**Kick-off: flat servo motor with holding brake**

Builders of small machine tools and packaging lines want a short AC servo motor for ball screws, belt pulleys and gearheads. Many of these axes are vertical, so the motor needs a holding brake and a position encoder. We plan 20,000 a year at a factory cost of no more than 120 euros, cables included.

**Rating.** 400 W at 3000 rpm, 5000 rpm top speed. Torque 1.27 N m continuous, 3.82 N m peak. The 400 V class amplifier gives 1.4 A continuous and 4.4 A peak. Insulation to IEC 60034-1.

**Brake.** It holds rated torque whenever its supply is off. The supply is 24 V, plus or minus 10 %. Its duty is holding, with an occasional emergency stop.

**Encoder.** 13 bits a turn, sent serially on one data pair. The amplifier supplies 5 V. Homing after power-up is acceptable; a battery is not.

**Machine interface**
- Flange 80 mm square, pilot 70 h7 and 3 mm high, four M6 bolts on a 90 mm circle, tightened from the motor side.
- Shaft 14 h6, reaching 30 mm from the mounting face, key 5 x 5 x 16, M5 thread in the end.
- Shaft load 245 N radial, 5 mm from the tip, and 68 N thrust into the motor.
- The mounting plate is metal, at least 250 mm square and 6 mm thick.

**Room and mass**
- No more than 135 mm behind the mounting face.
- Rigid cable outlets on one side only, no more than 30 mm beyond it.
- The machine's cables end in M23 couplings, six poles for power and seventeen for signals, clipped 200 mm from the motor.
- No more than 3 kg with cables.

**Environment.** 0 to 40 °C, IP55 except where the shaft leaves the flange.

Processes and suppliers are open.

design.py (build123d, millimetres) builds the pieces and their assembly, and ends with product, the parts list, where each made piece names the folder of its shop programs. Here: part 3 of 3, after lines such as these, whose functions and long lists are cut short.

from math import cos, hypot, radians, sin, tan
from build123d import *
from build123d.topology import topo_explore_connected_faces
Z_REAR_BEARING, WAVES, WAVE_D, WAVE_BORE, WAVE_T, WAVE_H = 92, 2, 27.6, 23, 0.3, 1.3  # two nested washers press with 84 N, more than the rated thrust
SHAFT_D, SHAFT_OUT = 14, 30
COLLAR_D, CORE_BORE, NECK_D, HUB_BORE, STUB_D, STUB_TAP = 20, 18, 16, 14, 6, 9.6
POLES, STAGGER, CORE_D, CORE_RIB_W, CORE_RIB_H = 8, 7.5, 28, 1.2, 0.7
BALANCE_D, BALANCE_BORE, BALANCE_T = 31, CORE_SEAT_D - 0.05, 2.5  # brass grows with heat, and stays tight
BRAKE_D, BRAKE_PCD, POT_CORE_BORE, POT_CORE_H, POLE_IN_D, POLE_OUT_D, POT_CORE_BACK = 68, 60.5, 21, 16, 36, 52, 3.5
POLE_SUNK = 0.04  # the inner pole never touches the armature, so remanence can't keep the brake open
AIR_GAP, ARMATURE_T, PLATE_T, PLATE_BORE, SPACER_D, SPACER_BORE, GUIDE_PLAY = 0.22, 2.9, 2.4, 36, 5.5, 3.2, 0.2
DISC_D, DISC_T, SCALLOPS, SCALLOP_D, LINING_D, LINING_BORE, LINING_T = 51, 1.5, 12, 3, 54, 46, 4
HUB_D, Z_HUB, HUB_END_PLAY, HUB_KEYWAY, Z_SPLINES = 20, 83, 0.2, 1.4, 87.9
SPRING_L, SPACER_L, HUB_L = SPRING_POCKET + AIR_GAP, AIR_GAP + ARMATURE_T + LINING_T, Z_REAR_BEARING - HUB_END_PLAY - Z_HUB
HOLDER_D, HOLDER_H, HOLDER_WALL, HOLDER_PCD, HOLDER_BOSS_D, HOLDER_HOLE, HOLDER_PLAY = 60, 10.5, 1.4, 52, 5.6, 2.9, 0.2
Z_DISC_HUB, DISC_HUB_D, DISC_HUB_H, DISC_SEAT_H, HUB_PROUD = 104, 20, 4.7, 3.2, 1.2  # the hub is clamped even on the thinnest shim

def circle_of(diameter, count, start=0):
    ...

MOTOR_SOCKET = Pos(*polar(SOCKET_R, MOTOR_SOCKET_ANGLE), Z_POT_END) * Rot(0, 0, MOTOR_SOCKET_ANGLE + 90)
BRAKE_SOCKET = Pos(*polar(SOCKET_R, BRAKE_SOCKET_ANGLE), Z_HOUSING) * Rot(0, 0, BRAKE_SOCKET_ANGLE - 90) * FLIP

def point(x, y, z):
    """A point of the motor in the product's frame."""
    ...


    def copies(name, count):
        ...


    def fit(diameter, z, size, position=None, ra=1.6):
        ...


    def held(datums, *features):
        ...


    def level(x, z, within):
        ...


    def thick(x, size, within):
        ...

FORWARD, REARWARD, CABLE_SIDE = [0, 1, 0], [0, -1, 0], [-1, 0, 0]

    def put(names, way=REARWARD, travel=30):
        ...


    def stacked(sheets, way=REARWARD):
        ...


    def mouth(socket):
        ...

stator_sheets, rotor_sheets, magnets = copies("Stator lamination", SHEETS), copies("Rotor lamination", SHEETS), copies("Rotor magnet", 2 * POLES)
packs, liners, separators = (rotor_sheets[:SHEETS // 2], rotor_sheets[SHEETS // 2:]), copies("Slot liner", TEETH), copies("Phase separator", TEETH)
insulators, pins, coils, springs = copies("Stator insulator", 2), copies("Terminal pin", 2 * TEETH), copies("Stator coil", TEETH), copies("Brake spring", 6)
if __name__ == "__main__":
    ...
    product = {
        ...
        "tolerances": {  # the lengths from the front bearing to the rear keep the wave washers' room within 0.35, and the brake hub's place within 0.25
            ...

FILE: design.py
            "Balance ring": held([(BALANCE_D / 2 - 1, 0, 0)], fit(BALANCE_BORE, BALANCE_T / 2, "JS7")),
            "Brake hub": held([(HUB_D / 2 - 1, 0, 0)], fit(HUB_BORE, HUB_L / 2, "H7")),
            "Brake magnet body": held([(BRAKE_PCD / 2, 0, POT_CORE_H)], level(BRAKE_PCD / 2, 0, 0.05), level(POLE_IN_D / 2 - 2, POT_CORE_H - POLE_SUNK, 0.01)),
            "Brake spacer": thick(SPACER_D / 2 - 0.5, SPACER_L, 0.01),  # these three add up to 0.04; spacers graded by 0.02 bring the gap within 0.20 to 0.24
            "Brake armature": thick(LINING_BORE / 2, ARMATURE_T, 0.01),
            "Brake lining": thick(LINING_D / 2 - 1, LINING_T, 0.02),
            "Encoder holder": thick(HOLDER_D / 2 - 1, HOLDER_H, 0.07),
            "Disc hub": held([(DISC_HUB_D / 2 - 2, 0, 0)], fit(STUB_D, DISC_HUB_H / 2, "H7"), level(DISC_HUB_D / 2 - 2, DISC_SEAT_H, 0.03)),
        },
        "order": [
            {"group": "stator", "steps": [
                *stacked(stator_sheets), put(insulators[0], FORWARD, 10), put(liners, travel=40), put(insulators[1], travel=10), put(pins, travel=10),
                {"put": coils, "in_place": "wound"}, put(separators, travel=50), put("Star board-1", travel=10)]},
            {"group": "flange", "steps": [
                {"put": ["Front flange-1"]}, put("O-ring-1", travel=10), put(["Front bearing inner ring-1", "Front bearing outer ring-1"], FORWARD, 20),
                put("Bearing retainer-1", FORWARD, 10), put(copies("Retainer screw, thread lock", 3), FORWARD, 12)]},
            {"group": "front pack", "steps": stacked(packs[0])},
            {"group": "rear pack", "steps": stacked(packs[1])},
            {"group": "bracket", "steps": [{"put": ["Bracket-1"]}, put("O-ring-2", FORWARD, 10), put("O-ring-3", travel=10)]},
            {"group": "friction disc", "steps": [{"put": ["Brake disc-1"]}, put("Brake lining-1", travel=5)]},
            {"group": "brake", "steps": [  # closed, gauged and tried on the bench; its plug is the power cable's, pushed in as the brake nears the bracket
                {"put": ["Brake magnet body-1"]}, put("Brake coil-1", travel=15), put("Lead sleeve-1", FORWARD, 10), {"put": ["Brake potting-1"], "in_place": "poured"},
                put("Brake socket-1", FORWARD, 10), put(springs, travel=15), put("Brake armature-1", travel=10), put(copies("Brake spacer", 3), travel=15),
                put("@friction disc", travel=10), put("Brake plate-1", travel=10), put(copies("Plate screw, thread lock", 3), travel=25), put("Brake plug-1", mouth(BRAKE_SOCKET), 10)]},
            {"group": "rotor", "steps": [
                {"put": ["Shaft-1"]}, put("Balance ring-1", travel=95), put("@front pack", travel=95), put("@rear pack", travel=80), put("Balance ring-2", travel=60),
                *[put(name, [x, 0, y], 10) for name, (x, y) in zip(magnets, [*circle_of(2, POLES, -STAGGER / 2), *circle_of(2, POLES, STAGGER / 2)])],  # north and south outward in turn
                put("Hub key-1", [0, 0, 1], 10),
                # The balanced rotor stands with its collar on the press's anvil, and a fork carries the brake. The rear bearing then shuts hub and brake in.
                put("@brake", travel=50), put("Brake hub-1"),  # with 24 V on the brake, so that the disc is free to find the splines
                put(["Rear bearing inner ring-1", "Rear bearing outer ring-1"], travel=22)]},
            {"group": "housing", "steps": [{"put": ["Brake housing-1"]}, put(copies("Board dowel", 2), travel=10)]},
            {"group": "board", "steps": [  # the mask is laid on the receiver's cells under a microscope
                {"put": ["Encoder board-1"]}, put("Encoder receiver-1", FORWARD, 5), put("Slit mask-1", FORWARD, 5), put("Board socket-1", travel=8),
                put(["Encoder counter-1", "Encoder driver-1", "Encoder regulator-1"], travel=5)]},
            {"put": ["Stator frame-1"]}, put("@stator", travel=55), {"put": ["Stator potting-1"], "in_place": "poured"}, put("Motor socket-1", travel=10),
            put("@flange", FORWARD, 15), put("@bracket", travel=20),
            # The power cable comes ready-made, with screw, seal, base and gasket on it. Its two plugs and its lug go in through the window.
            {"put": ["Motor plug-1"], "path": [[5.2 * v for v in mouth(MOTOR_SOCKET)], [15 * v for v in REARWARD]]},
            put("Earth lug-1", travel=12), put("Earth washer-1", travel=12), put("Earth screw-1", travel=15),
            # The rotor is carried by its brake, which is released to find its register. The ram bears on the shaft's end, a sleeve under the front bearing's inner ring.
            put("@rotor", travel=110), put("Circlip-1", FORWARD, 35), put(copies("Brake screw, thread lock", 3), travel=35),
            *[put(name, travel=15) for name in copies("Wave washer", WAVES)],
            put("@housing", travel=45), put(copies("Body screw", 4), travel=100),
            put("Base gasket-1", CABLE_SIDE, 10), put("Gland base-1", CABLE_SIDE, 10), put(copies("Base screw, thread lock", 2), CABLE_SIDE, 15),
            put("Gland seal-1", CABLE_SIDE, 10), put("Gland screw-1", CABLE_SIDE, 10), {"put": ["Cable tie-1"], "in_place": "tied"},
            put("O-ring-4", travel=15), put("Encoder holder-1", travel=15), put("Encoder lamp-1", travel=15), put("Gap shim-1", travel=15), put("Disc hub-1", travel=15),
            put("Hub washer-1", travel=10), put("Hub screw, thread lock-1", travel=15),
            # With direct current from U to V and W locking the rotor, the disc is turned until its index is at the lamp. Under a microscope it is then
            # centred on the turning shaft, its lines within 0.005 (a third of a count), and its glue is cured by ultraviolet light.
            put("Code disc-1", travel=15),
            put("@board", travel=10), put(copies("Board screw, thread lock", 3), travel=20), put("Board plug-1", [0, 0, 1], 10),
            put("Encoder cover-1", travel=20), put(copies("Cover screw", 4), travel=25),
            put("Cable bush-1", CABLE_SIDE, 10), put("Encoder outlet-1", CABLE_SIDE, 15), put(copies("Outlet screw, thread lock", 2), CABLE_SIDE, 15),
            put("Key-1", [0, 0, 1], 10), put("Rating label-1", [0, 0, 1], 10), put(["Approval label-1", "Warning label-1"], travel=10),
            put(["Power plug shell-1", "Power plug seal-1", "Power plug insert-1"], [0, 0, 1], 30),
            put(["Encoder plug shell-1", "Encoder plug nut-1", "Encoder plug insert-1"], [0, 0, 1], 30),
        ],
        "show": [
            {"move": {"brake release": AIR_GAP}, "seconds": 0.5},
            {"move": {"shaft": 90}, "seconds": 0.7}, {"move": {"shaft": -90}, "seconds": 0.9},
            {"move": {"shaft": 1080}, "seconds": 2.2, "steady": True}, {"move": {"shaft": 720}, "seconds": 1.2},
            {"move": {"brake release": 0}, "seconds": 0.5},
        ],
        "spec": {
            "grams": 2600, "volts": 400, "watts": 400, "rpm": 5000,
            "ip": 55,  # except where the shaft leaves the flange
            "celsius": [0, 40], "ambient": 95,  # round the motor, and inside it at rated load
            "mates": [["Front flange-1", "PCD 90"], ["Shaft-1", "M5"]],
            "loads": [{"on": "Shaft-1", "newtons": 245, "way": [0, 0, -1], "at": point(0, 0, 5 - SHAFT_OUT)},
                      {"on": "Shaft-1", "newtons": 68, "way": REARWARD, "at": point(0, 0, -SHAFT_OUT)},
                      {"joint": "shaft", "newton_metres": 3.82}],
        },
    }
